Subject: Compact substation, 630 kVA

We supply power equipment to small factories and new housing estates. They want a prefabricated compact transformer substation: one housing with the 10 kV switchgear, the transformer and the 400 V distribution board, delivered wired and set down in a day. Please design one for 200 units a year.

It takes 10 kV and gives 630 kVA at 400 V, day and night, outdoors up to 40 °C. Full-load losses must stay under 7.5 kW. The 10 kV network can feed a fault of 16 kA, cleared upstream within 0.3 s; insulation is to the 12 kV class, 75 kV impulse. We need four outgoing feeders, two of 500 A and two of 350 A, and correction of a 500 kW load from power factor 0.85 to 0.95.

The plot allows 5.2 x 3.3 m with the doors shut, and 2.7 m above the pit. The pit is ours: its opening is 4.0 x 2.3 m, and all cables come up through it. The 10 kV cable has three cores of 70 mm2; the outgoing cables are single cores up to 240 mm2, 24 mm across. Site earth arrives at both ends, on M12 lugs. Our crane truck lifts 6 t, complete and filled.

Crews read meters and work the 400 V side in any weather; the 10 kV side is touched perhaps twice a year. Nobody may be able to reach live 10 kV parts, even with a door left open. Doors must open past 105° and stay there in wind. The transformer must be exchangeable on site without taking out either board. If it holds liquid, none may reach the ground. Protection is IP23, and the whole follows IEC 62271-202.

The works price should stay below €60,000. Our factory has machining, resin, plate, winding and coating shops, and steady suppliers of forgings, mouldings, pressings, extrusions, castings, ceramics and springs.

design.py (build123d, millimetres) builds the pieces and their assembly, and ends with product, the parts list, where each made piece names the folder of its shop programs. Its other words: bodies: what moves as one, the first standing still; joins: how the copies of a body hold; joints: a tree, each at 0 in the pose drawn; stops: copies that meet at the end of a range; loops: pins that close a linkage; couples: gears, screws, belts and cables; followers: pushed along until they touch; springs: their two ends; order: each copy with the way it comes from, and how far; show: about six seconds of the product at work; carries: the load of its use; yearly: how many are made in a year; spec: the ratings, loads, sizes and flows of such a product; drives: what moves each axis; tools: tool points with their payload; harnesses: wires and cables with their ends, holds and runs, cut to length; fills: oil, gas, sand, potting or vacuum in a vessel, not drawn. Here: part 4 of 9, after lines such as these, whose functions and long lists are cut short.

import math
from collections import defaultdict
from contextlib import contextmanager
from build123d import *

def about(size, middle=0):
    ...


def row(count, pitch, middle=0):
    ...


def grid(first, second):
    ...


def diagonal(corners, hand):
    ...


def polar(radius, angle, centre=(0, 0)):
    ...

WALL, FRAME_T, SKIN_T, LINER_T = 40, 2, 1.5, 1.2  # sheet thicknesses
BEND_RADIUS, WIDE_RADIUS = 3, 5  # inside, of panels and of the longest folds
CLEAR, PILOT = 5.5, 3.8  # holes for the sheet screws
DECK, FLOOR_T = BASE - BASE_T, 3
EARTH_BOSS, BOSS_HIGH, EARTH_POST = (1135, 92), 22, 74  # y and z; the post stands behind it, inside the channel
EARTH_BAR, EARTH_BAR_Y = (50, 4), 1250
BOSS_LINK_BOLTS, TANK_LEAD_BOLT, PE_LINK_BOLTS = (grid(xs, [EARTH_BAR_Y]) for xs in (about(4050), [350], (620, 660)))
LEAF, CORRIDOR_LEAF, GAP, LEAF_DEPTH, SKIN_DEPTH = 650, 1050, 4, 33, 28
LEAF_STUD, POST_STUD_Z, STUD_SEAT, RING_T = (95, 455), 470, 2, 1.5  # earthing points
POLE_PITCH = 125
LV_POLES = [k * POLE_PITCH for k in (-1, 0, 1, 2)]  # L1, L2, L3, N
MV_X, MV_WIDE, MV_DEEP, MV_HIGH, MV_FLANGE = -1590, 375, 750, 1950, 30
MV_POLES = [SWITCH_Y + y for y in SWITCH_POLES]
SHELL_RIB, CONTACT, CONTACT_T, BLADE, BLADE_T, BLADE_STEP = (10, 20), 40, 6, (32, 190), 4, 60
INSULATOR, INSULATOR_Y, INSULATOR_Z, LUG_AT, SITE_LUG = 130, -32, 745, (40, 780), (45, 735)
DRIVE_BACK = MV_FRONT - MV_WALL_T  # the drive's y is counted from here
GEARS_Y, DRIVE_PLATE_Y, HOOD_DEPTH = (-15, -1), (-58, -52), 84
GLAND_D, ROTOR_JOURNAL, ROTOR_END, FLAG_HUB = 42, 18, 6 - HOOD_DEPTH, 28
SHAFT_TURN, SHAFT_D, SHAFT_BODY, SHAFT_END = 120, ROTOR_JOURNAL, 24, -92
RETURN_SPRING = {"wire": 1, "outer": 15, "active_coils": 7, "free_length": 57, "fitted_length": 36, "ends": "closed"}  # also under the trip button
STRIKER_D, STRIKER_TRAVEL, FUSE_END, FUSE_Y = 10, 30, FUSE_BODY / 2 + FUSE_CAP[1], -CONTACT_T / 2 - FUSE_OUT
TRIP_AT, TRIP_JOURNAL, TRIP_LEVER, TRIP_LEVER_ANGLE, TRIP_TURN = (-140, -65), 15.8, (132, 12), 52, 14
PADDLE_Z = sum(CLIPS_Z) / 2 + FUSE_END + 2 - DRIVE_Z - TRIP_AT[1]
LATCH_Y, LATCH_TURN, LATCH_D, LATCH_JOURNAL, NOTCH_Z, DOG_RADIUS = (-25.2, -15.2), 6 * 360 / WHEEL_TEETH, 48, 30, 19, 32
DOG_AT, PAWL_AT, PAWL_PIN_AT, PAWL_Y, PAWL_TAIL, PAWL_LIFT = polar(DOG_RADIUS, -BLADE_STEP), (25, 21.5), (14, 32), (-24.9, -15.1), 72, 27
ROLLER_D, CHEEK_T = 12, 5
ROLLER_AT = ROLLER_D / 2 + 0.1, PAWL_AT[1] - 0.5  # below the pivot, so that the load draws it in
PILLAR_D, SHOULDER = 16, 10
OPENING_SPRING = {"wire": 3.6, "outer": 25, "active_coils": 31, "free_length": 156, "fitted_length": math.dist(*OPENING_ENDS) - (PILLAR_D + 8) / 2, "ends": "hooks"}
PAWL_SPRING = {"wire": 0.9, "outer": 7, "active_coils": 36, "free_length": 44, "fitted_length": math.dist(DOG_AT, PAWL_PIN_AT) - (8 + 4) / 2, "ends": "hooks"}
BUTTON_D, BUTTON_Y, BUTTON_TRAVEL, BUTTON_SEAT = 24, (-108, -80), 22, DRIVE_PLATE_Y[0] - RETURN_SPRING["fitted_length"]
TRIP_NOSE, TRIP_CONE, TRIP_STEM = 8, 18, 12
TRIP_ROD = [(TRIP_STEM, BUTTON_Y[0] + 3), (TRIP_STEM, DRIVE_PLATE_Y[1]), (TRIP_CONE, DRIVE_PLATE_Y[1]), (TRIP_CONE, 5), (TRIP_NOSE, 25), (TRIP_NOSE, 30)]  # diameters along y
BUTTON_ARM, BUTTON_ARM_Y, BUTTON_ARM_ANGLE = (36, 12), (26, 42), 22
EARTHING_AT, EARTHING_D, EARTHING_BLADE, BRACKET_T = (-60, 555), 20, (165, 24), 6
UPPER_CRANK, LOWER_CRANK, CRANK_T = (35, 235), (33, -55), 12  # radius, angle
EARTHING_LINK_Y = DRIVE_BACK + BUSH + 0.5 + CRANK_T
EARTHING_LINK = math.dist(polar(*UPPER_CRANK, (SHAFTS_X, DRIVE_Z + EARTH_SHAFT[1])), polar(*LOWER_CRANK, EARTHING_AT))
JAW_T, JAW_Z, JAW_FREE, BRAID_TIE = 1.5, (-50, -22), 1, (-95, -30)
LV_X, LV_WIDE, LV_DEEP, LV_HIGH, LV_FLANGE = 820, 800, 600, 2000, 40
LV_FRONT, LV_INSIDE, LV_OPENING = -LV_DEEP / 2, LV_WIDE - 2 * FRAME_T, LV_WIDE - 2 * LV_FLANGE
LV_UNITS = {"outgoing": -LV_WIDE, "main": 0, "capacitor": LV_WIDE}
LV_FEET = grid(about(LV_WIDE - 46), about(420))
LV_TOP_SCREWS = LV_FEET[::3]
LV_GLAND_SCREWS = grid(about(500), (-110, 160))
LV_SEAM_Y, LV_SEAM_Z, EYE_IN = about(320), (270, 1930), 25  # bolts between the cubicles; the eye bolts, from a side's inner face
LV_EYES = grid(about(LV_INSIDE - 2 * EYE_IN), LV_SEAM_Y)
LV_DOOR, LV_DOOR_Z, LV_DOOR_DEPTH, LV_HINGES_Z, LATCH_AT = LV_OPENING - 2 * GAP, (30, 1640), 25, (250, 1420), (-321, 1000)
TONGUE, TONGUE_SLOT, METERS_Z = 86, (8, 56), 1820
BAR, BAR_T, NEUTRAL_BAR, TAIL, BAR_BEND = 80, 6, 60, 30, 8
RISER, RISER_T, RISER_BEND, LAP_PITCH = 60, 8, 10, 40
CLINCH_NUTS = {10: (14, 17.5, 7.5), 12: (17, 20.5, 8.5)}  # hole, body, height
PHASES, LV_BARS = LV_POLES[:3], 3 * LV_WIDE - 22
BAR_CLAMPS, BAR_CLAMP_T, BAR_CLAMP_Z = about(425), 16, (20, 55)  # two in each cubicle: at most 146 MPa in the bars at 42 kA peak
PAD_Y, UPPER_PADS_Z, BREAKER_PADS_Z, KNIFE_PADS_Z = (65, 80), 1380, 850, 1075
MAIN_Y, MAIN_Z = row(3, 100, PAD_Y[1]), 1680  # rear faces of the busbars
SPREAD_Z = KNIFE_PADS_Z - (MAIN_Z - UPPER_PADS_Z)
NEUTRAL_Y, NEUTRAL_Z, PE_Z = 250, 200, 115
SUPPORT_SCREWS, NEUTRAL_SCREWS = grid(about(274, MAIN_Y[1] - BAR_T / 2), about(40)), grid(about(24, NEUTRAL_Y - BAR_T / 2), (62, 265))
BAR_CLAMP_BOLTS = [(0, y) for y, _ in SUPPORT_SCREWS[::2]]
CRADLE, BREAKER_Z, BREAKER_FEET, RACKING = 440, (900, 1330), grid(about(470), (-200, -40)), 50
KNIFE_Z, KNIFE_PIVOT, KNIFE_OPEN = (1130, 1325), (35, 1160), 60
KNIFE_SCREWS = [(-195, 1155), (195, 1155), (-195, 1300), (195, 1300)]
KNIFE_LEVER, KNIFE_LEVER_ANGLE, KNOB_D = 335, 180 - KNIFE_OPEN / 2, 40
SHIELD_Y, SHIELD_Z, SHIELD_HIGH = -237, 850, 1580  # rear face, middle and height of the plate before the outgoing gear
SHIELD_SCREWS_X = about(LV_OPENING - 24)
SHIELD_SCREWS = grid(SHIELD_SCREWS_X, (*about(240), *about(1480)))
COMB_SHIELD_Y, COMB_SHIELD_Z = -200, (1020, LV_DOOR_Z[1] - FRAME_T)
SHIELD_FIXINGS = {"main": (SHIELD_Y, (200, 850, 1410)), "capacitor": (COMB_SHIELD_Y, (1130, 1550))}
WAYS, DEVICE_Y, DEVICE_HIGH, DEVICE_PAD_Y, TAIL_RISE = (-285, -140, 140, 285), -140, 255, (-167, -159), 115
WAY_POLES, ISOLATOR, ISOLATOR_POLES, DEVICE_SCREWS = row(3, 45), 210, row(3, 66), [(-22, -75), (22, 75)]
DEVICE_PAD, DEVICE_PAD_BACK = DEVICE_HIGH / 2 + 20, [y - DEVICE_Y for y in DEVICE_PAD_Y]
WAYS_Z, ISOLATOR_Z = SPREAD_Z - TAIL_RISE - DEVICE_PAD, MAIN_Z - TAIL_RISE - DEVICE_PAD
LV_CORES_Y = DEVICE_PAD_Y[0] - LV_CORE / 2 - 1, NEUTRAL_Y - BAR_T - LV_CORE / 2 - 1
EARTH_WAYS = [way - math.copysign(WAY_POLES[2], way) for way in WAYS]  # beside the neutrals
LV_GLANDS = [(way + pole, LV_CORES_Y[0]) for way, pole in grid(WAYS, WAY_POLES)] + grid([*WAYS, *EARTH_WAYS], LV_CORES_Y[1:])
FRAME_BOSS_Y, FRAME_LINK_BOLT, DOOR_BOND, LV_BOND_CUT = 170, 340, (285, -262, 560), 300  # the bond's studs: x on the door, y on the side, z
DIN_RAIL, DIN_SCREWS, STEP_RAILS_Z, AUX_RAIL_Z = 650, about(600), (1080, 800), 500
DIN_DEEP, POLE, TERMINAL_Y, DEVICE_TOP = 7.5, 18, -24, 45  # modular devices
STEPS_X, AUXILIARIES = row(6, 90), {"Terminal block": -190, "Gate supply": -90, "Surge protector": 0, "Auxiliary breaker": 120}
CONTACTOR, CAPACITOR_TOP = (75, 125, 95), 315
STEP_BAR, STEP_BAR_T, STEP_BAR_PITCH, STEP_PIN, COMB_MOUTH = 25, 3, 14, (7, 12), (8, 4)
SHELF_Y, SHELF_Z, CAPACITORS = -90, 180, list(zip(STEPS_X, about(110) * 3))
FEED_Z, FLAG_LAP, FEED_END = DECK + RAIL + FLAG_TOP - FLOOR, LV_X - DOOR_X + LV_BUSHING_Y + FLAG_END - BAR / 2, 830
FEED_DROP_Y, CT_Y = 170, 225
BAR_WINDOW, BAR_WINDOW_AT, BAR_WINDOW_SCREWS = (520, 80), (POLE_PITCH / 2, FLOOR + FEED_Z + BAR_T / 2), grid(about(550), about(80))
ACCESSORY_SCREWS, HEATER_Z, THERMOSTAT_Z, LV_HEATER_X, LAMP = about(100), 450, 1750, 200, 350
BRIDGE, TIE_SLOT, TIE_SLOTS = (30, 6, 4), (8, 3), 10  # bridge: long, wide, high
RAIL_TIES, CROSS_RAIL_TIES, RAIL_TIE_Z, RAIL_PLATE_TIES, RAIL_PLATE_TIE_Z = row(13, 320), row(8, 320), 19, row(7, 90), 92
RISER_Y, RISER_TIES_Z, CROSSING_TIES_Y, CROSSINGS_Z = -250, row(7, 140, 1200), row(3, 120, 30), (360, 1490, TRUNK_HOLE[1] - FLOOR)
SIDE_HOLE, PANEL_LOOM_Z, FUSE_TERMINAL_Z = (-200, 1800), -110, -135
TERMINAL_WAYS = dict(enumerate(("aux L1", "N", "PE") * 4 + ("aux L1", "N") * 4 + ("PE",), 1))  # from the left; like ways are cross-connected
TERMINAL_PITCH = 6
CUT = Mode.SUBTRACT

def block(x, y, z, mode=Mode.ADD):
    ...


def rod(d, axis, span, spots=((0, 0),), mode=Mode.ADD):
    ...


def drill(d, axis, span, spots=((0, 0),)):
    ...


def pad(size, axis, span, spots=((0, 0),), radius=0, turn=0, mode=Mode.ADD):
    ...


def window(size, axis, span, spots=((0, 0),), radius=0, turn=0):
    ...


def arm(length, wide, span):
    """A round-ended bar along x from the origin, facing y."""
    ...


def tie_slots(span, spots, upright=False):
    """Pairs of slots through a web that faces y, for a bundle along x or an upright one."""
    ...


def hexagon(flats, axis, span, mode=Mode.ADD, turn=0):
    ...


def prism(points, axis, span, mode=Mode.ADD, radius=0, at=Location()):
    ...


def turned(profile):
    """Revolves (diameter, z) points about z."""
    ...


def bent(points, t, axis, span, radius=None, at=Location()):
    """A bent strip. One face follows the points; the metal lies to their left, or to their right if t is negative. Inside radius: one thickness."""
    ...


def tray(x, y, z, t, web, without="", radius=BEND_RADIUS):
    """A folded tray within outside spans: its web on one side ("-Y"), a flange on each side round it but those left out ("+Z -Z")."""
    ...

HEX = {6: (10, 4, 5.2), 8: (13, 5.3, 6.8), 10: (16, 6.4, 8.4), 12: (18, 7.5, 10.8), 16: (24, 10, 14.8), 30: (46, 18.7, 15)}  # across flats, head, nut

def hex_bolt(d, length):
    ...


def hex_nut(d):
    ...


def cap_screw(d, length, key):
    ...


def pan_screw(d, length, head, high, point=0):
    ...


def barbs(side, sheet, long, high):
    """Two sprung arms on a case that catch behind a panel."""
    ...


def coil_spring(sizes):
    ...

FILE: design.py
def make_hub_spacer():
    with BuildPart() as p:
        rod(22, "Y", (DRIVE_PLATE_Y[1] + 0.5, LATCH_Y[0]))
        drill(ROTOR_JOURNAL + 0.25, "Y", (DRIVE_PLATE_Y[1], 0))
    return p.part


def pawl_plate(thick):
    with BuildPart() as p:
        x, z = PAWL_AT
        prism([(13, NOTCH_Z), (x + 5, NOTCH_Z), (x + 5, z + PAWL_TAIL), (x - 5, z + PAWL_TAIL), (x - 5, 52), (5, 38), (5, 30), (13, 25)], "Y", thick, radius=1)
        rod(17, "Y", thick, [PAWL_AT])
        drill(8, "Y", thick, [PAWL_AT])
        drill(4, "Y", thick, [PAWL_PIN_AT])
    return p.part


def make_trip_pawl():
    """The latch's 1020 N pass through its roller and its pivot; 35 N on the tail lift it, and after 5 degrees the hub throws it out."""
    return pawl_plate(PAWL_Y)


def make_pawl_cheek():
    """Silver brazed on the pawl; x = 0 at the roller."""
    with BuildPart() as p:
        pin, thick = math.dist(ROLLER_AT, PAWL_PIN_AT), (-CHEEK_T, 0)
        arm(pin + 4, ROLLER_D - 0.5, thick)
        drill(6, "Y", thick)
        drill(4, "Y", thick, [(pin, 0)])
    return p.part


def make_latch_roller():
    with BuildPart() as p:
        turned([(0, -8), (6, -8), (6, 0), (9, 0), (9, 0.7), (ROLLER_D, 0.7), (ROLLER_D, 7.7), (0, 7.7)])
        hexagon(3, "Z", (4.7, 7.7), CUT)
    return p.part


def make_pawl_spring():
    return coil_spring(PAWL_SPRING)


def make_opening_spring():
    """280 N with the switch open; 22 N m with it closed and 12 N m where the blades part, against 7 to 10 N m of friction."""
    return coil_spring(OPENING_SPRING)


def make_trip_shaft():
    """Insulating, with a paddle over each fuse; its shoulders run between the drive's wall and the cubicle's back."""
    with BuildPart() as p:
        toe = 10 - TRIP_AT[0]
        rod(TRIP_JOURNAL, "Y", (DRIVE_BACK + LATCH_Y[0] - 4, MV_DEEP / 2 + 6))
        rod(24, "Y", about(MV_DEEP - 1))
        pad((sum(BUTTON_ARM), BUTTON_ARM[1]), "Y", [DRIVE_BACK + y for y in BUTTON_ARM_Y], [polar(BUTTON_ARM[0] / 2, BUTTON_ARM_ANGLE)], BUTTON_ARM[1] / 2, BUTTON_ARM_ANGLE)
        for y in MV_POLES:
            rod(30, "Y", about(26, y + FUSE_Y))
            prism([polar(12, 225), (toe - 50, PADDLE_Z), (toe, PADDLE_Z), (toe, PADDLE_Z + 7), (toe - 40, PADDLE_Z + 12), polar(12, 45)], "Y", about(18, y + FUSE_Y))
        with Locations(Pos(0, DRIVE_BACK + sum(PAWL_Y) / 2, 0) * Rot(0, -TRIP_LEVER_ANGLE, 0)):
            Cylinder(4 / 2, 30, mode=CUT)
    return p.part


def lever(length, wide, t, shaft, cross_pin=0, tapped_end=True, hub_wall=6):
    """Along x from its shaft; a crank's end is tapped M6 for a shoulder screw."""
    with BuildPart() as p:
        arm(length, wide, about(t))
        rod(shaft + 2 * hub_wall, "Y", about(t))
        drill(shaft, "Y", about(t))
        if tapped_end:
            drill(6, "Y", about(t), [(length, 0)])
        if cross_pin:
            drill(cross_pin, "Z", about(2 * shaft))
    return p.part


def make_trip_lever():
    return lever(*TRIP_LEVER, 10, TRIP_JOURNAL + 0.2, cross_pin=4, tapped_end=False)


def make_trip_rod():
    """Insulating; its body runs in the drive's wall, its stem in the drive's plate."""
    with BuildPart() as p:
        with BuildSketch():
            Polygon((0, TRIP_ROD[0][1]), *[(d / 2, y) for d, y in TRIP_ROD], (0, TRIP_ROD[-1][1]), align=None)
        revolve(axis=Axis.Y)
    return p.part


def make_trip_button():
    """Pressed on the rod; about 60 N trips the switch."""
    with BuildPart() as p:
        rod(BUTTON_D, "Y", BUTTON_Y)
        drill(RETURN_SPRING["outer"] + 1, "Y", (BUTTON_SEAT, BUTTON_Y[1]))
        drill(TRIP_STEM - 0.08, "Y", (TRIP_ROD[0][1], BUTTON_SEAT))
    return p.part


# ======== Earthing switch ========
def make_upper_crank():
    return lever(UPPER_CRANK[0], 18, CRANK_T, SHAFT_D, cross_pin=5, hub_wall=4)


def make_lower_crank():
    return lever(LOWER_CRANK[0], 18, CRANK_T, EARTHING_D)


def make_earthing_link():
    """Insulating, as it passes the fuses."""
    with BuildPart() as p:
        thick = about(SHOULDER - 0.5)
        arm(EARTHING_LINK, 24, thick)
        drill(8.1, "Y", thick, grid((0, EARTHING_LINK), [0]))
    return p.part


def make_earthing_shaft():
    with BuildPart() as p:
        rod(EARTHING_D, "Y", (EARTHING_LINK_Y + SHOULDER, MV_POLES[-1] + INSULATOR_Y + 15))
    return p.part


def make_earthing_bracket():
    with BuildPart() as p:
        side = FRAME_T - MV_WIDE / 2 - EARTHING_AT[0]
        prism([(side, -60), (0, -20), (0, 20), (side, 20)], "Y", about(BRACKET_T))
        rod(40, "Y", about(BRACKET_T))
        drill(EARTHING_D + 0.3, "Y", about(BRACKET_T))
        drill(6, "Y", about(BRACKET_T), grid(about(16, BRAID_TIE[0]), BRAID_TIE[1:]))
    return p.part


def make_earthing_blade():
    with BuildPart() as p:
        arm(*EARTHING_BLADE, about(CONTACT_T))
        rod(EARTHING_D + 16, "Y", about(CONTACT_T))
        drill(EARTHING_D + 0.2, "Y", about(CONTACT_T))
    return p.part


def make_earthing_jaw():
    """Bolted on the cable terminal; its cheeks are bent closer than the blade lets them stand."""
    with BuildPart() as p:
        cheek = [(54, 7.5), (46, CONTACT_T / 2), (32, CONTACT_T / 2), (JAW_T, 16)]
        bent(cheek + [(x, -y) for x, y in cheek[::-1]], -JAW_T, "Z", JAW_Z, BEND_RADIUS)
        block((0, JAW_T), about(22), (JAW_Z[1], 12))
        drill(11, "X", (0, JAW_T))
    return p.part


# ======== LV board ========
def lap(x, z, wide=BAR):
    """The bolts of a bar joint: four on a square in a bar end 80, two in line in a bar end 60."""
    return grid(about(LAP_PITCH, x) if wide == BAR else [x], about(LAP_PITCH, z))


def laps(z, wide=BAR):
    return [spot for x in PHASES for spot in lap(x, z, wide)]


BREAKER_LAPS = laps(UPPER_PADS_Z, RISER)
KNIFE_LAPS = laps(UPPER_PADS_Z, RISER) + laps(KNIFE_PADS_Z, RISER)


def bar_bolt(d, length):
    """The captive conical washer is drawn pressed flat."""
    with BuildPart() as p:
        rod(2 * d + 2, "Z", (0, 2.5))
        hexagon(HEX[d][0], "Z", (2.5, 2.5 + HEX[d][1]))
        rod(d, "Z", (2.5 - length, 0))
    return p.part


def make_bar_bolt_m10():
    return bar_bolt(10, 25)


def make_bar_bolt_m12():
    return bar_bolt(12, 30)


def make_long_bar_bolt_m12():
    return bar_bolt(12, 35)


def tie_bridges(hand, spots, turn):
    """Strips cut along both sides and pushed in from a side's web; along y, or turned upright."""
    span, wide, high = BRIDGE
    for sunk, mode in ((FRAME_T, Mode.ADD), (0, CUT)):
        long = span + (2 * sunk - FRAME_T) * math.tan(math.pi / 8)  # the ramps keep the sheet's thickness
        with Locations(*[Pos(-hand * (sunk + high / 2), y, z) * Rot(turn, 0, hand * 90) for y, z in spots]):
            Wedge(long, high, wide, high, 0, long - high, wide, mode=mode)

def lv_side(hand, inner):
    with BuildPart() as p:
        web = about(2 * FRAME_T)
        tray((0, -hand * LV_FLANGE), about(LV_DEEP), (0, LV_HIGH), FRAME_T, "+X" if hand > 0 else "-X")
        drill(6.6, "Z", (0, FRAME_T), [(x - hand * LV_WIDE / 2, y) for x, y in LV_FEET])
        for d, pair in ((PILOT, hand), (CLEAR, -hand))[:1 + inner]:  # the other diagonal clears the points of the neighbour's screws
            drill(d, "X", web, diagonal(NEUTRAL_SCREWS, pair) + [(y, z + dz) for y, dz in diagonal(SUPPORT_SCREWS, pair) for z in (MAIN_Z, SPREAD_Z)])
        drill(PILOT, "Z", (LV_HIGH - FRAME_T, LV_HIGH), [(x - hand * LV_WIDE / 2, y) for x, y in LV_TOP_SCREWS])
        if inner:
            window((250, 120), "X", web, grid([MAIN_Y[1] - BAR_T / 2], (MAIN_Z, SPREAD_Z) if hand > 0 else [MAIN_Z]), 10)
            window((40, 170), "X", web, [(NEUTRAL_Y - BAR_T / 2, 163)], 10)
            drill(40.3 if hand > 0 else 56, "X", web, [SIDE_HOLE])
            drill(11, "X", web, grid(LV_SEAM_Y, LV_SEAM_Z))
            drill(13, "Z", (LV_HIGH - FRAME_T, LV_HIGH), grid([-hand * (FRAME_T + EYE_IN)], LV_SEAM_Y))
        elif hand > 0:
            window((16, 64), "X", web, [(NEUTRAL_Y - EARTH_BAR[1] / 2, PE_Z)], 8)
        if inner or hand < 0:
            window(TONGUE_SLOT, "X", web, [(LV_FRONT + LV_DOOR_DEPTH + 1.2 + TONGUE_SLOT[0] / 2, LATCH_AT[1] - 15)])
        tie_bridges(hand, grid([RISER_Y], RISER_TIES_Z), 90)
        tie_bridges(hand, grid(CROSSING_TIES_Y, CROSSINGS_Z), 0)
    return p.part


def make_lv_left_side():
    return lv_side(-1, True)


def make_lv_right_side():
    return lv_side(1, True)


def make_lv_left_end():
    return lv_side(-1, False)


def make_lv_right_end():
    return lv_side(1, False)


def make_lv_top():
    """One plate over the three cubicles; the eye bolts stand through it."""
    with BuildPart() as p:
        block(about(len(LV_UNITS) * LV_WIDE - 8), about(LV_DEEP - 8), (0, SKIN_T))
        window((32, 56), "Z", (0, SKIN_T), LV_EYES)
        for middle in LV_UNITS.values():
            window((6, 120), "Z", (0, SKIN_T), grid(row(24, 25, middle), [-190]))
            drill(CLEAR, "Z", (0, SKIN_T), [(middle + x, y) for x, y in LV_TOP_SCREWS])
    return p.part


def make_lifting_bracket():
    """Leads an eye bolt's pull into the webs of two cubicles; x = 0 on a side's inner face."""
    with BuildPart() as p:
        bent([(0, LV_SEAM_Z[1] - 25), (0, LV_HIGH - FRAME_T), (-EYE_IN - 22, LV_HIGH - FRAME_T)], BRACKET_T, "Y", about(50), BAR_BEND)
        drill(11, "X", (-BRACKET_T, 0), [(0, LV_SEAM_Z[1])])
        drill(13, "Z", (LV_SEAM_Z[1], LV_HIGH), [(-EYE_IN, 0)])
    return p.part


def cross_member(wide, holes=(), d=PILOT, t=FRAME_T, long=LV_INSIDE, ties=()):
    """A channel between the sides of a cubicle, its face at y = 0."""
    with BuildPart() as p:
        tray(about(long), (0, 25), about(wide), t, "-Y", without="-X +X")
        if holes:
            drill(d, "Y", (0, t), holes)
        if ties:
            tie_slots((0, t), ties)
    return p.part


def make_lv_tie():
    return cross_member(50, long=LV_INSIDE - 2 * BEND_RADIUS)


def make_breaker_bearer():
    """Tapped M8 for the main breaker, the knife switch, or the cleats of the outgoing cores."""
    holes = {x for x, _ in BREAKER_FEET + KNIFE_SCREWS} | {x for way in WAYS for x in about(WAY_POLES[2], way)}
    return cross_member(60, grid(sorted(holes), [0]), 8, 4)


def make_device_plate():
    """Takes moulded cases or a DIN rail."""
    return cross_member(220, [(way + x, z) for way in (*WAYS, 0) for x, z in DEVICE_SCREWS] + grid(DIN_SCREWS, [0]), ties=grid(RAIL_PLATE_TIES, about(2 * RAIL_PLATE_TIE_Z)))


def make_capacitor_shelf():
    return cross_member(260, CAPACITORS, 13)


def make_shield_rail():
    """Notched for the outer breakers; alike either way up."""
    side = LV_INSIDE / 2
    with BuildPart() as p:
        bent([(side - 60, SHIELD_Y), (side, SHIELD_Y), (side, SHIELD_Y + 22)], FRAME_T, "Z", about(SHIELD_HIGH), BEND_RADIUS)
        window((38, 2 * DEVICE_PAD + 50), "Y", about(10, SHIELD_Y), grid([side - 60], about(2 * (SHIELD_Z - WAYS_Z))))
        drill(PILOT, "Y", about(10, SHIELD_Y), SHIELD_SCREWS)
    return p.part


def make_outgoing_shield():
    """Screwed before all live copper; only the toggles and the knife switch's lever come through it."""
    thick = SHIELD_Y - FRAME_T, SHIELD_Y
    with BuildPart() as p:
        pad((LV_OPENING - GAP, SHIELD_HIGH), "Y", thick, radius=3)
        window((30, 74), "Y", thick, grid(WAYS, [WAYS_Z - SHIELD_Z]), 3)
        window((11, 390), "Y", thick, [(0, KNIFE_PIVOT[1] + 8 - SHIELD_Z)], 5.5)
        drill(CLEAR, "Y", thick, SHIELD_SCREWS)
    return p.part


def make_shield_bracket():
    with BuildPart() as p:
        side = LV_INSIDE / 2
        bent([(side - 60, 0), (side, 0), (side, 22)], FRAME_T, "Z", about(36), BEND_RADIUS)
        drill(PILOT, "Y", (0, FRAME_T), grid(SHIELD_SCREWS_X, [0]))
    return p.part


def make_main_shield():
    """Screwed before pads and bars. The main breaker comes through it; the small window has only insulated fronts behind it."""
    with BuildPart() as p:
        thick, (low, high) = (SHIELD_Y - FRAME_T, SHIELD_Y), BREAKER_Z
        pad((LV_OPENING - GAP, SHIELD_HIGH), "Y", thick, [(0, SHIELD_Z)], 3)
        window((CRADLE + GAP, high - low + GAP), "Y", thick, [(0, (low + high) / 2)], 2)
        window((200, 56), "Y", thick, [(AUXILIARIES["Auxiliary breaker"] / 2, AUX_RAIL_Z)], 3)
        drill(CLEAR, "Y", thick, grid(SHIELD_SCREWS_X, SHIELD_FIXINGS["main"][1]))
    return p.part


def make_comb_shield():
    """Boxes in the combs and the isolator's pads; the breakers' noses and the isolator come through it, and the wires leave under each breaker."""
    with BuildPart() as p:
        (low, high), thick = COMB_SHIELD_Z, (COMB_SHIELD_Y - FRAME_T, COMB_SHIELD_Y)
        bent([(DEVICE_Y - 3, low), (COMB_SHIELD_Y, low), (COMB_SHIELD_Y, high), (LV_FRONT + LV_DOOR_DEPTH + 3, high)], FRAME_T, "X", about(LV_OPENING - GAP), BEND_RADIUS)
        window((3 * POLE + 2, 47), "Y", thick, grid(STEPS_X, STEP_RAILS_Z[:1]), 1)
        window((ISOLATOR + GAP, DEVICE_HIGH + GAP), "Y", thick, [(0, ISOLATOR_Z)], 4)
        window((3 * POLE + 4, 88), "Z", (low - FRAME_T, low), grid(STEPS_X, [DEVICE_Y]), 4)
        drill(CLEAR, "Y", thick, grid(SHIELD_SCREWS_X, SHIELD_FIXINGS["capacitor"][1]))
    return p.part


def instrument_panel(meters):
    with BuildPart() as p:
        tray(about(LV_OPENING), (0, LV_DOOR_DEPTH), (LV_DOOR_Z[1] + GAP - METERS_Z, LV_HIGH - METERS_Z), SKIN_T, "-Y")
        for x in row(meters, 140):
            window((92, 92), "Y", (0, SKIN_T), [(x, 0)])  # cutout 92
    return p.part


def make_outgoing_panel():
    return instrument_panel(0)


def make_main_panel():
    return instrument_panel(4)


def make_capacitor_panel():
    return instrument_panel(1)


def panel_instrument(wide, high):
    with BuildPart() as p:
        pad((wide, high), "Y", (-6, 0), radius=2)
        window((wide - 12, high - 12), "Y", (-6, -5))
        pad((wide - 4.4, high - 3.4 - (high > 48)), "Y", (0, 55), radius=1)
        barbs(wide / 2 - 2.2, SKIN_T, 35, 14)
    return p.part


def make_ammeter():
    return panel_instrument(96, 96)


def make_voltmeter():
    return panel_instrument(96, 96)


def make_power_factor_controller():
    return panel_instrument(96, 96)


def lv_door(breaker):
    with BuildPart() as p:
        tray(about(LV_DOOR), (0, LV_DOOR_DEPTH), LV_DOOR_Z, SKIN_T, "-Y")
        drill(22.4, "Y", (0, SKIN_T), [LATCH_AT])
        window((80, 6), "Y", (0, SKIN_T), grid(row(5, 100), row(6, 16, 160)))
        if breaker:
            window((320, 310), "Y", (0, SKIN_T), [(0, sum(BREAKER_Z) / 2)], 3)
    return p.part


def make_lv_door():
    return lv_door(False)


def make_breaker_door():
    return lv_door(True)


def make_latch_housing():
    with BuildPart() as p:
        rod(28, "Y", (-4, 0))
        rod(22, "Y", (0, LV_DOOR_DEPTH + 1))
        drill(12.2, "Y", (-4, 30))
    return p.part


def make_latch_nut():
    with BuildPart() as p:
        hexagon(27, "Y", (0, 5))
        drill(22, "Y", (0, 5))
    return p.part


def make_latch_knob():
    with BuildPart() as p:
        pad((10, 46), "Y", (-28, -10), radius=5)
        rod(24, "Y", (-10, -4))
        rod(12, "Y", (-4, LV_DOOR_DEPTH + 1.5))
        pad((9, 9), "Y", (LV_DOOR_DEPTH + 1.5, LV_DOOR_DEPTH + 4.3), radius=1.5)
        drill(6, "Y", (12, 40))
    return p.part


def make_latch_tongue():
    """Turns into a slot in the cubicle's side."""
    with BuildPart() as p:
        thick = LV_DOOR_DEPTH + 1.5, LV_DOOR_DEPTH + 4.5
        pad((TONGUE + 12, 20), "Y", thick, [(TONGUE / 2 - 6, 0)], 5)
        window((9.2, 9.2), "Y", thick)
    return p.part


def make_lv_gland_plate():
    """Not magnetic, as single cores pass through it."""
    with BuildPart() as p:
        front, back = LV_CORES_Y
        pad((LV_OPENING - GAP, back - front + 100), "Z", (0, FLOOR_T), [(0, (front + back) / 2)], 5)
        drill(32.3, "Z", (0, FLOOR_T), LV_GLANDS)  # gland hole M32
        drill(6.6, "Z", (0, FLOOR_T), LV_GLAND_SCREWS)
    return p.part


def bar_slots(size, axis, span, spots, play=0.4, turn=90):
    """Routed slots whose round ends clear the corners of a bar."""
    window((size[0] + size[1] - 1, size[1] + play), axis, span, spots, (size[1] + play) / 2, turn)


def make_busbar_support():
    with BuildPart() as p:
        pad((300, 140), "X", about(10), [(MAIN_Y[1] - BAR_T / 2, 0)], 6)
        bar_slots((BAR, BAR_T), "X", about(10), [(y - BAR_T / 2, 0.4) for y in MAIN_Y])
        drill(CLEAR, "X", about(10), SUPPORT_SCREWS)
    return p.part


def make_busbar_clamp():
    """Two of these combs are bolted over the bars' edges, and take the forces between the phases."""
    with BuildPart() as p:
        block(about(BAR_CLAMP_T), about(300, MAIN_Y[1] - BAR_T / 2), BAR_CLAMP_Z)
        window((BAR_T + 0.4, BAR), "X", about(BAR_CLAMP_T), [(y - BAR_T / 2, 0) for y in MAIN_Y])
        drill(9, "Z", BAR_CLAMP_Z, BAR_CLAMP_BOLTS)
    return p.part


def make_neutral_support():
    with BuildPart() as p:
        pad((60, 230), "X", about(10), [(NEUTRAL_Y - BAR_T / 2, 163)], 6)
        bar_slots((NEUTRAL_BAR, BAR_T), "X", about(10), [(NEUTRAL_Y - BAR_T / 2, NEUTRAL_Z + 0.4)])
        bar_slots(EARTH_BAR, "X", about(10), [(NEUTRAL_Y - EARTH_BAR[1] / 2, PE_Z + 0.2)])
        drill(CLEAR, "X", about(10), NEUTRAL_SCREWS)
    return p.part


def make_bar_bushing_plate():
    with BuildPart() as p:
        pad((BAR_WINDOW[0] + 60, BAR_WINDOW[1] + 40), "Y", (-10, 0), radius=6)
        bar_slots((BAR, BAR_T), "Y", (-10, 0), grid(row(4, POLE_PITCH), [0]), 1, 0)
        drill(CLEAR, "Y", (-10, 0), BAR_WINDOW_SCREWS)
    return p.part


def straight_bar(span, size, bolts, branches=()):
    """Rear face at y = 0; bolts are M12, branches M10."""
    with BuildPart() as p:
        block(span, (-size[1], 0), about(size[0]))
        drill(13.5, "Y", (-size[1], 0), bolts)
        if branches:
            drill(11, "Y", (-size[1], 0), grid(branches, [0]))
    return p.part


def riser(k):
    """From a switch's pad to the busbar of its phase."""
    rise, off = MAIN_Z - UPPER_PADS_Z, MAIN_Y[k] - PAD_Y[1]
    with BuildPart() as p:
        bent([(0, -BAR / 2), *([(0, 100), (off, 200)] if off else []), (off, rise + BAR / 2)], -RISER_T, "X", about(RISER), RISER_BEND)
        drill(13.5, "Y", about(300), lap(0, 0, RISER) + lap(0, rise, RISER))
    return p.part


def tail(k):
    """From a breaker's pad, under the nearer bars, to the bar of its phase."""
    off = MAIN_Y[k] - 2 * BAR_T - DEVICE_PAD_Y[1]
    with BuildPart() as p:
        bent([(0, -15), (0, 48), (off, 48), (off, TAIL_RISE + 25)], -BAR_T, "X", about(TAIL), BAR_BEND)
        drill(CLINCH_NUTS[10][0], "Y", (0, BAR_T))
        drill(11, "Y", (off, off + BAR_T), [(0, TAIL_RISE)])
    return p.part


def make_main_busbar():
    """Drilled to serve as any phase, as is the spreader bar."""
    bolts = [(LV_UNITS[unit] + x, z) for unit in ("outgoing", "main") for x, z in laps(0, RISER)]
    return straight_bar(about(LV_BARS), (BAR, BAR_T), bolts, [LV_UNITS["capacitor"] + x for x in ISOLATOR_POLES])


def make_spreader_bar():
    return straight_bar(about(LV_BARS - 2 * LV_WIDE), (BAR, BAR_T), laps(0, RISER), [way + pole for way, pole in grid(WAYS, WAY_POLES)])


def make_outer_riser():
    return riser(0)


def make_middle_riser():
    return riser(1)


def make_tail_l1():
    return tail(0)


def make_tail_l2():
    return tail(1)


def make_tail_l3():
    return tail(2)


def low_bar(size, ways, more=(), end=LV_BARS / 2, bolts=()):
    branches = [LV_UNITS["outgoing"] + way for way in ways] + [0, LV_UNITS["capacitor"], *more]
    return straight_bar((-LV_BARS / 2, end), size, grid((LV_POLES[3], *bolts), [0]), branches)


def make_neutral_bar():
    return low_bar((NEUTRAL_BAR, BAR_T), WAYS)


def make_pe_bar():
    return low_bar(EARTH_BAR, EARTH_WAYS, [x + FRAME_LINK_BOLT for x in LV_UNITS.values()], EARTH_BAR_Y + EARTH_BAR[0] / 2, [EARTH_BAR_Y])


def make_pe_link():
    """From the earth bar up to the end of the PE bar; x = 0 on that bar's face."""
    face, high = LV_X - NEUTRAL_Y, PE_Z - EARTH_BAR[1]
    with BuildPart() as p:
        bent([(PE_LINK_BOLTS[-1][0] + 20 - face, EARTH_BAR[1]), (0, EARTH_BAR[1]), (0, high + EARTH_BAR[0] / 2)], EARTH_BAR[1], "Y", about(EARTH_BAR[0]), 6)
        drill(13.5, "Z", (0, EARTH_BAR[1]), [(x - face, 0) for x, _ in PE_LINK_BOLTS])
        drill(13.5, "X", (-EARTH_BAR[1], 0), [(0, high)])
    return p.part


def make_frame_link():
    """200 mm2 from the PE bar to the bare boss of a cubicle's frame."""
    with BuildPart() as p:
        t = EARTH_BAR[1]
        x, y = LV_INSIDE / 2 - BOSS_HIGH, NEUTRAL_Y - t
        bent([(x, FRAME_BOSS_Y - 22), (x, y), (FRAME_LINK_BOLT - 20, y)], t, "Z", about(EARTH_BAR[0]), 6)
        drill(13.5, "X", (x - t, x), [(FRAME_BOSS_Y, 0)])
        drill(11, "Y", (y - t, y), [(FRAME_LINK_BOLT, 0)])
    return p.part


def step_bar(k):
    """A comb from the fused isolator to one pole of each step breaker; z = 0 on the breakers, y = 0 on the isolator's pad."""
    pins, back = [x + (k - 1) * POLE for x in STEPS_X], (48, 48 + STEP_BAR)
    pin_y, bar_y, top = -STEP_BAR_PITCH, (k - 2) * STEP_BAR_PITCH, ISOLATOR_Z - DEVICE_PAD - STEP_RAILS_Z[0] - DEVICE_TOP
    with BuildPart() as p:
        block((pins[0] - STEP_PIN[0] / 2, pins[-1] + STEP_PIN[0] / 2), (bar_y, bar_y + STEP_BAR_T), back)
        for x in pins:
            bent([(pin_y, -STEP_PIN[1]), *[(pin_y, 8), (bar_y, 30)] * (bar_y != pin_y), (bar_y, back[0])], -STEP_BAR_T, "X", about(STEP_PIN[0], x))
        bent([(bar_y, back[1]), *[(bar_y, 88), (0, 116)] * (bar_y != 0), (0, top + 14)], -STEP_BAR_T, "X", about(TAIL, ISOLATOR_POLES[k]))
        drill(CLINCH_NUTS[10][0], "Y", (0, STEP_BAR_T), [(ISOLATOR_POLES[k], top)])
    return p.part


def make_step_bar_l1():
    return step_bar(0)


def make_step_bar_l2():
    return step_bar(1)


def make_step_bar_l3():
    return step_bar(2)


def make_feed_bar():
    """From its expansion link through the partition to the main breaker; z = 0 on the flag."""
    low = BREAKER_PADS_Z - FEED_Z
    with BuildPart() as p:
        knee = FEED_DROP_Y - PAD_Y[1] - BAR_T
        bent([(FEED_END, 0), (FEED_DROP_Y, 0), (FEED_DROP_Y, low + 50 + knee), (PAD_Y[1] + BAR_T, low + 50), (PAD_Y[1] + BAR_T, low - BAR / 2)], -BAR_T, "X", about(BAR), BAR_BEND)
        drill(13.5, "Z", (0, BAR_T), lap(0, FEED_END - BAR / 2))
        drill(CLINCH_NUTS[12][0], "Y", (0, FEED_DROP_Y), lap(0, low))
    return p.part


def make_neutral_feed_bar():
    """Runs on past the neutral bar to the PE bar, and so earths the star point."""
    with BuildPart() as p:
        back = NEUTRAL_Y + BAR_T
        bent([(FEED_END, 0), (back, 0), (back, PE_Z - 25 - FEED_Z)], -BAR_T, "X", about(BAR), BAR_BEND)
        drill(13.5, "Z", (0, BAR_T), lap(0, FEED_END - BAR / 2))
        drill(13.5, "Y", (NEUTRAL_Y, back), [(0, z - FEED_Z) for z in (NEUTRAL_Z, PE_Z)])
    return p.part


def make_expansion_link():
    """Copper foils, press welded at both palms: from the top of the feed bar to the transformer's flag."""
    start, end = FEED_END - BAR, FLAG_LAP + BAR / 2
    with BuildPart() as p:
        bent([(start, BAR_T), (start + 100, BAR_T), ((start + end) / 2, 45), (end - 100, 0), (end, 0)], BAR_T, "X", about(BAR), 25)
        window((13.5, 19), "Z", (0, 2 * BAR_T), lap(0, start + BAR / 2), 6.75)
        drill(13.5, "Z", (0, BAR_T), lap(0, FLAG_LAP))
    return p.part


def bar_fuse(wide, deep):
    """Its tang lies under a bolt of the bar joint, and its carrier faces the corridor; y = 0 on the pad."""
    with BuildPart() as p:
        pad((24, 72), "Y", (0, RING_T), [(0, -24)], 4)
        pad((wide, deep), "Z", (FUSE_TERMINAL_Z, -50), radius=3)
        pad((wide - 7, 64), "Y", (deep / 2, deep / 2 + 10), [(0, -92)], 4)
        drill(13, "Y", (0, RING_T))
    return p.part


def make_auxiliary_fuse():
    return bar_fuse(27, 32)


def make_surge_fuse():
    return bar_fuse(35, 40)


def make_current_transformer():
    with BuildPart() as p:
        pad((116, 100), "Y", about(44), radius=12)
        block(about(24), (0, 44), (0, 11))
        window((BAR + 1, BAR_T + 1), "Y", about(100), [(0, 0.5)])
        drill(6, "Z", (0, 11), [(0, 34)])
    return p.part


def make_breaker_cradle():
    with BuildPart() as p:
        low, high = BREAKER_Z
        block(about(CRADLE), (-250, PAD_Y[1] - 2), BREAKER_Z)
        block(about(500), (-230, 30), (low, low + 5))
        block(about(400.4), (-250, 20), (low + 40, high - 19.8), CUT)
        pad((RISER, PAD_Y[1] - PAD_Y[0]), "Z", (high, UPPER_PADS_Z + BAR / 2), grid(PHASES, [sum(PAD_Y) / 2]))
        pad((BAR, PAD_Y[1] - PAD_Y[0]), "Z", (BREAKER_PADS_Z - BAR / 2, low), grid(PHASES, [sum(PAD_Y) / 2]))
        drill(12, "Y", PAD_Y, BREAKER_LAPS)
        drill(13.5, "Y", PAD_Y, laps(BREAKER_PADS_Z))
        drill(9, "Z", (low, low + 5), BREAKER_FEET)
    return p.part


def make_main_breaker():
    with BuildPart() as p:
        middle = sum(BREAKER_Z) / 2
        block(about(400), (-265, 20), (BREAKER_Z[0] + 40, BREAKER_Z[1] - 20))
        pad((304, 300), "Y", (LV_FRONT, -265), [(0, middle)], 8)
        rod(26, "Y", (LV_FRONT - 4, LV_FRONT), grid(about(60), [middle + 40]))
        pad((22, 190), "Y", (LV_FRONT - 8, LV_FRONT), [(105, middle)], 6)
        window((70, 200), "Y", (LV_FRONT, LV_FRONT + 2), [(-100, middle)])
    return p.part


def make_knife_switch_base():
    with BuildPart() as p:
        block(about(420), (PAD_Y[1], PAD_Y[1] + 30), KNIFE_Z)
        window((40, 220), "Y", (PAD_Y[1], PAD_Y[1] + 20), grid(about(400), [sum(KNIFE_Z) / 2]))
        for z in ((KNIFE_PADS_Z - BAR / 2, 1185), (1270, UPPER_PADS_Z + BAR / 2)):
            pad((RISER, PAD_Y[1] - PAD_Y[0]), "Z", z, grid(PHASES, [sum(PAD_Y) / 2]))
        pad((14, 46), "Y", (12, PAD_Y[0]), grid(PHASES, (KNIFE_PIVOT[1], 1295)))
        pad((8, 70), "Y", (-40, PAD_Y[0]), [(x, 1310) for pole in PHASES for x in about(44, pole)])  # cheeks of the arc chutes
        drill(12.2, "X", about(400), [KNIFE_PIVOT])
        drill(12, "Y", PAD_Y, KNIFE_LAPS)
        drill(9, "Y", (PAD_Y[1], PAD_Y[1] + 30), KNIFE_SCREWS)
    return p.part


def knife_lever_end():
    return Pos(0, *polar(KNIFE_LEVER, KNIFE_LEVER_ANGLE, KNIFE_PIVOT)) * Rot(KNIFE_LEVER_ANGLE - 90, 0, 0)


def make_knife_switch_knob():
    with BuildPart() as p:
        with Locations((0, 0, 17)):
            Sphere(KNOB_D / 2)
        split(bisect_by=Plane.XY)
        drill(8, "Z", (0, 15))
    return p.part


def make_knife_switch_blades():
    with BuildPart() as p:
        y, z = KNIFE_PIVOT
        for x in PHASES:
            pad((50, 208), "X", about(30, x), [(y, z + 79)], 25)
            block(about(14.2, x), (0, 70), (z - 30, z + 200), CUT)
            rod(12, "X", about(36, x), [KNIFE_PIVOT])
        block(about(300), (-10, 10), about(36, z + 75))
        tip = polar(KNIFE_LEVER, KNIFE_LEVER_ANGLE, KNIFE_PIVOT)
        prism([(0, z + 57), (0, z + 93), *[polar(10, KNIFE_LEVER_ANGLE + turn, tip) for turn in (-90, 90)]], "X", about(9))
        with Locations(knife_lever_end()):
            Cylinder(8 / 2, 24)
    return p.part


def moulded_case(wide, poles, deep, lower_hole):
    """Back at y = 0, with terminal pads above and below; all are bolted from the front."""
    pad((wide, DEVICE_HIGH), "Y", (-deep, 0), radius=4)
    pad((TAIL, 2 * DEVICE_PAD + 30), "Y", DEVICE_PAD_BACK, grid(poles, [0]))
    for d, z in ((11, DEVICE_PAD), (lower_hole, -DEVICE_PAD)):
        drill(d, "Y", DEVICE_PAD_BACK, grid(poles, [z]))
    drill(CLEAR, "Y", (-deep, 0), DEVICE_SCREWS)
    drill(14, "Y", (-deep, -4), DEVICE_SCREWS)


def make_way_breaker():
    with BuildPart() as p:
        moulded_case(140, WAY_POLES, 95, 10)
        window((24.4, 70), "Y", (-95, -60))
        drill(8.2, "X", about(40), [(-75, 0)])
    return p.part


def make_breaker_toggle():
    with BuildPart() as p:
        pad((58, 16), "X", about(24), [polar(-21, 20)], 8, 20)
        rod(8, "X", about(39.6))
    return p.part


def make_fused_isolator():
    with BuildPart() as p:
        moulded_case(ISOLATOR, ISOLATOR_POLES, 105, 11)
        pad((150, 22), "Y", (-128, -105), [(0, 50)], 6)
    return p.part


def make_din_rail():
    with BuildPart() as p:
        bent([(-6.5, -17.5), (-6.5, -13.5), (0, -13.5), (0, 13.5), (-6.5, 13.5), (-6.5, 17.5)], 1, "X", about(DIN_RAIL), 0.8)  # DIN rail
        window((15, 5.3), "Y", (-1, 0), grid(row(25, 25), [0]), 2.65)
    return p.part


def rail_device(wide, high=2 * DEVICE_TOP, deep=44, comb=False):
    """DIN foot: y = 0 on the lips of the rail."""
    with BuildPart() as p:
        block(about(wide), (-deep, 5), about(high))
        block(about(wide), (-deep - 22, -deep), about(45))
        block(about(wide), (0, 1.2), about(35.2), CUT)
        block(about(wide), (0, 5), about(32), CUT)
        if comb:
            middle = TERMINAL_Y - (COMB_MOUTH[1] - STEP_BAR_T) / 2  # comb terminal: its cage draws the pin against the rear face
            window(COMB_MOUTH, "Z", (high / 2 - STEP_PIN[1] - 1, high / 2), grid(row(3, POLE), [middle]))
    return p.part


def make_step_breaker():
    return rail_device(3 * POLE, comb=True)


def make_step_contactor():
    return rail_device(*CONTACTOR)


def make_surge_protector():
    return rail_device(4 * POLE)


def make_auxiliary_breaker():
    return rail_device(3 * POLE)


def make_gate_supply():
    return rail_device(3 * POLE)


def make_terminal_block():
    return rail_device(len(TERMINAL_WAYS) * TERMINAL_PITCH, 60, 24)


def make_capacitor():
    with BuildPart() as p:
        turned([(0, -16), (12, -16), (12, 0), (116, 0), (116, 280), (0, 280)])
        pad((56, 44), "Z", (280, CAPACITOR_TOP), radius=4)
    return p.part


def accessory(size):
    with BuildPart() as p:
        pad((120, 30), "Y", (0, 2), radius=4)
        pad(size[:2], "Y", (0, size[2]), radius=3)
        drill(CLEAR, "Y", (0, 2), grid(ACCESSORY_SCREWS, [0]))
    return p.part


def make_heater():
    return accessory((70, 180, 28))


def make_fan_thermostat():
    return accessory((60, 70, 38))


def make_lamp():
    with BuildPart() as p:
        pad((34, LAMP), "Y", (0, 16), radius=4)
        rod(32, "Z", about(LAMP - 50), [(0, 18)])
    return p.part


# ======== Fasteners ========
def rivet(d, grip):
    with BuildPart() as p:
        with BuildSketch(Plane.XZ):
            with BuildLine():
                rim, high = 0.875 * d, 0.6 * d
                ball = (rim ** 2 + high ** 2) / (2 * high)
                RadiusArc((0, high), (rim, 0), ball)
                Polyline((rim, 0), (d / 2, 0), (d / 2, -grip), (rim, -grip))
                RadiusArc((rim, -grip), (0, -grip - high), ball)
                Line((0, -grip - high), (0, high))
            make_face()
        revolve(axis=Axis.Z)
    return p.part


def make_black_bolt_m8x16():
    return hex_bolt(8, 16)


def make_bolt_m6x16():
    return hex_bolt(6, 16)


def make_bolt_m8x16():
    return hex_bolt(8, 16)


def make_bolt_m8x50():
    return hex_bolt(8, 50)


def make_bolt_m10x40():
    return hex_bolt(10, 40)


def make_bolt_m8x120():
    return hex_bolt(8, 120)


def make_earth_bolt():
    return bar_bolt(12, 20)


def make_eye_bolt_m12():
    with BuildPart() as p:
        turned([(0, -20.5), (12, -20.5), (12, 0), (30, 0), (30, 4), (22, 10), (0, 10)])
        with Locations(Pos(0, 0, 27.5) * Rot(0, 90, 0)):
            Torus(21, 6)
    return p.part


def make_bolt_m16x35():
    return hex_bolt(16, 35)


def make_bolt_m16x240():
    return hex_bolt(16, 240)


def make_brass_nut_m12():
    return hex_nut(12)


def make_brass_nut_m30():
    return hex_nut(30)


def make_cap_screw_m8x16():
    return cap_screw(8, 16, 6)


def make_clinch_nut_m6():
    with BuildPart() as p:
        turned([(6, -0.9), (8.7, -0.9), (8.7, 0), (11, 0), (11, 4), (6, 4)])
    return p.part


def clinch_nut(d):
    hole, body, high = CLINCH_NUTS[d]
    with BuildPart() as p:
        turned([(d, -2), (hole, -2), (hole, 0), (body, 0), (body, high), (d, high)])
    return p.part


def make_clinch_nut_m10():
    return clinch_nut(10)


def make_clinch_nut_m12():
    return clinch_nut(12)


def make_dowel_10x70():
    with BuildPart() as p:
        rod(10, "Z", (0, 70))
    return p.part


def grooved_pin(d, length, neck=0):
    """z = 0 in its middle, or in the neck that takes a spring's hook."""
    with BuildPart() as p:
        rod(d, "Z", (4 - length, 4) if neck else about(length))
        if neck:
            drill(d, "Z", about(0.4 * d))
            rod(neck, "Z", about(0.4 * d))
    return p.part


def make_cross_pin_4x28():
    return grooved_pin(4, 28)


def make_cross_pin_5x30():
    return grooved_pin(5, 30)


def make_rack_pin():
    return grooved_pin(10.01, 18)  # m6


def make_crank_pin():
    return grooved_pin(12.01, 40)  # m6


def make_neck_pin_4x16():
    return grooved_pin(4, 16, 2.8)


def make_neck_pin_8x26():
    return grooved_pin(8, 26, 5)


def make_neck_pin_8x36():
    return grooved_pin(8, 36, 5)


def make_shoulder_screw():
    """z = 0 on its shoulder."""
    with BuildPart() as p:
        turned([(0, -11), (6, -11), (6, 0), (7.96, 0), (7.96, SHOULDER), (13, SHOULDER), (13, SHOULDER + 5.5), (0, SHOULDER + 5.5)])
        hexagon(4, "Z", (SHOULDER + 2.2, SHOULDER + 5.5), CUT)
    return p.part


def make_flange_bolt_m6x12():
    with BuildPart() as p:
        turned([(0, -12), (6, -12), (6, 0), (14, 0), (14, 1.1), (10, 2), (0, 2)])
        hexagon(HEX[6][0], "Z", (0, 6.6))
    return p.part


def make_long_sheet_screw():
    return pan_screw(4.8, 25, 9.1, 4, 3.8)


def make_nut_m10():
    return hex_nut(10)


def make_nut_m6():
    return hex_nut(6)


def make_nut_m8():
    return hex_nut(8)


def make_washer_m8():
    with BuildPart() as p:
        turned([(8.4, 0), (16, 0), (16, 1.6), (8.4, 1.6)])
    return p.part


def make_nut_m12():
    return hex_nut(12)


def make_nut_m16():
    return hex_nut(16)


def make_rivet_5x8_5():
    return rivet(5, 8.5)


def make_rivet_8x6_5():
    return rivet(8, 6.5)


def make_screw_m5x12():
    return pan_screw(5, 12, 9.5, 3.7)


def make_sheet_screw():
    return pan_screw(4.8, 13, 9.1, 4, 3.8)


def make_wave_washer_m8():
    with BuildPart() as p:
        turned([(8.4, 0), (16, 0), (16, 0.5), (8.4, 0.5)])
    return p.part


# ======== List of pieces ========
STEEL, SHEET, STAINLESS, ALUMINIUM = "mild steel S235", "galvanised steel DX51D", "stainless steel 304", "aluminium 5052-H32"
STRONG_STEEL, PIN_STEEL = "structural steel S355", "bearing steel 100Cr6"
COPPER, WOOL, CORE_STEEL, EPOXY, LAMINATE = "copper ETP", "stone wool", "grain-oriented electrical steel", "cast epoxy", "GPO-3 laminate"
TANK_PAINT, GLAZE, RESIN = "#56605e paint", "#5a2a1a plastic", "#8e2a1c plastic"
GREEN, DARK_GREEN, GREY, BLACK, BUFF, ZINC = "#0b5c41 paint", "#08382a paint", "#c4c7c4 paint", "black paint", "#c9b878 plastic", "zinc steel"
LOCK, FAN = "lever handle lock with key cylinder and quarter-turn detent", "external-rotor motor with axial fan, 230 V 60 W 1400 rpm"
AIR_BREAKER, KNIFE_SWITCH = "withdrawable air circuit breaker 400 V 1250 A 50 kA with racking screw", "knife switch 400 V 1500 A, three poles, sprung jaws, arc chutes, insulating front lever"
WAY_BREAKER = "moulded-case circuit breaker 400 V 630 A 36 kA, trip unit settable from 250 A, with toggle switch"
HV_FUSE = "HV fuse 292, 12 kV 63 A, with spring striker 80 N"
DAMPER_UNIT = "hydraulic damper 8/18, stroke 25, free inward, 1200 N at 0.6 m/s outward, M6 ends"
EARTH_LOCK_UNIT = "trapped-key bolt interlock with detent, throw 19, key free only with the bolt shot"
GATE_LOCK_UNIT = "weld-on trapped-key door interlock with detent and door feeler, key free only with the door shut and bolted"
COARSE = {5: 0.8, 6: 1, 8: 1.25, 10: 1.5, 12: 1.75}


def folder_of(name):
    return name.lower().replace(" ", "_")


def made(material, finish, threads=(), **more):
    return {"material": material, "finish": finish, **({"threads": threads} if threads else {}), **more}


def bought(name, material, finish, grams, threads=(), **more):
    return {"bought": name, "grams": grams, **made(material, finish, threads, **more)}


def standard(name, **more):
    return {"bought": name, **more}


def tapped(d, start, end, pitch=None, male=False):
    return {"male": male, "d": d, "pitch": pitch or COARSE[d], "from": start, "to": end}


def post_threads(high):
    return [tapped(12, (0, 0, 0), (0, 0, -9), male=True), tapped(10, (0, 0, high), (0, 0, high - 25))]


def pad_threads(d, y, spots):
    return [tapped(d, (x, y[1], z), (x, y[0], z)) for x, z in spots]


PIECES = {
    # Base
    "Front channel": made(STEEL, GREEN),
    "Rear channel": made(STEEL, GREEN),
    "End channel": made(STEEL, GREEN),
    "Cross channel": made(STEEL, GREEN),
    "Lifting sleeve": made(STRONG_STEEL, GREEN),
    "Lifting pin": made("alloy steel 42CrMo4", GREEN),
    "Bund": made(STEEL, GREEN),
    "Transformer rail": made(STEEL, GREEN),
    "MV floor": made(STEEL, GREEN),
    "LV floor": made(STEEL, GREEN),
    "Corridor floor": made(STEEL, GREEN),
    "Threshold plate": made(STEEL, GREEN),
    "Hatch cover": made(STEEL, GREEN),
    "Outer grating": bought("galvanised bar grating 25 x 3, 1554 x 741", STEEL, ZINC, 23000),
    "Inner grating": bought("galvanised bar grating 25 x 3, 1554 x 536", STEEL, ZINC, 17000),
    "Earth bar": made(COPPER, "copper"),
    "Earth boss": made(STAINLESS, STAINLESS),
    "Earth post": made(STEEL, GREEN),
    "MV boss link": made(COPPER, "copper"),
    "LV boss link": made(COPPER, "copper"),
    "Door rest": made(STAINLESS, STAINLESS),
    # Frame and walls
    "Door post": made(SHEET, GREEN),
    "Strike post": made(SHEET, GREEN),
    "End post": made(SHEET, GREEN),
    "Joint post": made(SHEET, GREEN),
    "Corner pillar": made(STEEL, GREEN),
    "End sill": made(SHEET, GREEN),
    "End header": made(SHEET, GREEN),
    "Side sill": made(SHEET, GREEN),
    "Side header": made(SHEET, GREEN),
    "Corridor sill": made(SHEET, GREEN),
    "Corridor header": made(SHEET, GREEN),
    "MV wall": made(SHEET, GREEN),
    "Middle wall": made(SHEET, GREEN),
    "LV wall": made(SHEET, GREEN),
    "MV wall liner": made(SHEET, GREEN),
    "Middle wall liner": made(SHEET, GREEN),
    "LV wall liner": made(SHEET, GREEN),
    "Wall wool": bought("stone wool slab 1034 x 1320 x 40", WOOL, BUFF, 3000),
    "Middle wall wool": bought("stone wool slab 896 x 1320 x 40", WOOL, BUFF, 2600),
    "Vent screen": bought("woven wire mesh 410 x 410, aperture 2", STAINLESS, "blackened steel", 120),
    "Side partition": made(SHEET, DARK_GREEN),
    "Cable partition": made(SHEET, DARK_GREEN),
    "Busbar partition": made(SHEET, DARK_GREEN),
    "Side top rail": made(SHEET, DARK_GREEN),
    "Cross top rail": made(SHEET, DARK_GREEN),
    # Roof
    "Roof sheet": made(SHEET, GREEN),
    "Seam cap": made(SHEET, GREEN),
    "Eaves fascia": made(SHEET, GREEN),
    "Gable fascia": made(SHEET, GREEN),
    "Rafter": made(SHEET, GREEN),
    "Ceiling sheet": made(SHEET, DARK_GREEN),
    "Roof wool": bought("stone wool slab 505 x 2570 x 40", WOOL, BUFF, 3100),
    "Roof lug": made(STEEL, GREEN),
    # Doors
    "Plain leaf": made(SHEET, GREEN),
    "Wide end panel": made(SHEET, GREEN),
    "Lock leaf": made(SHEET, GREEN),
    "Fan leaf": made(SHEET, GREEN),
    "Fan cowl": made(SHEET, GREEN),
    "Corridor leaf": made(SHEET, GREEN),
    "Plain leaf liner": made(SHEET, GREEN),
    "Lock leaf liner": made(SHEET, GREEN),

    "Fan leaf liner": made(SHEET, GREEN),
    "Access leaf liner": made(SHEET, GREEN),
    "Wide end panel liner": made(SHEET, GREEN),
    "Corridor leaf liner": made(SHEET, GREEN),
    "Leaf stiffener": made(SHEET, GREEN),
    "Leaf wool": bought("stone wool slab 410 x 1320 x 30", WOOL, BUFF, 1000),
    "Wide panel wool": bought("stone wool slab 1144 x 1800 x 30", WOOL, BUFF, 3800),
    "Leaf seal": bought("self-adhesive EPDM foam seal 22 x 10, 5.1 m", "foam", "grey rubber", 170),
    "Right leaf seal": bought("self-adhesive EPDM foam seal 22 x 10, 3.2 m", "foam", "grey rubber", 105),
    "Corridor seal": bought("self-adhesive EPDM foam seal 22 x 10, 5.9 m", "foam", "grey rubber", 195),
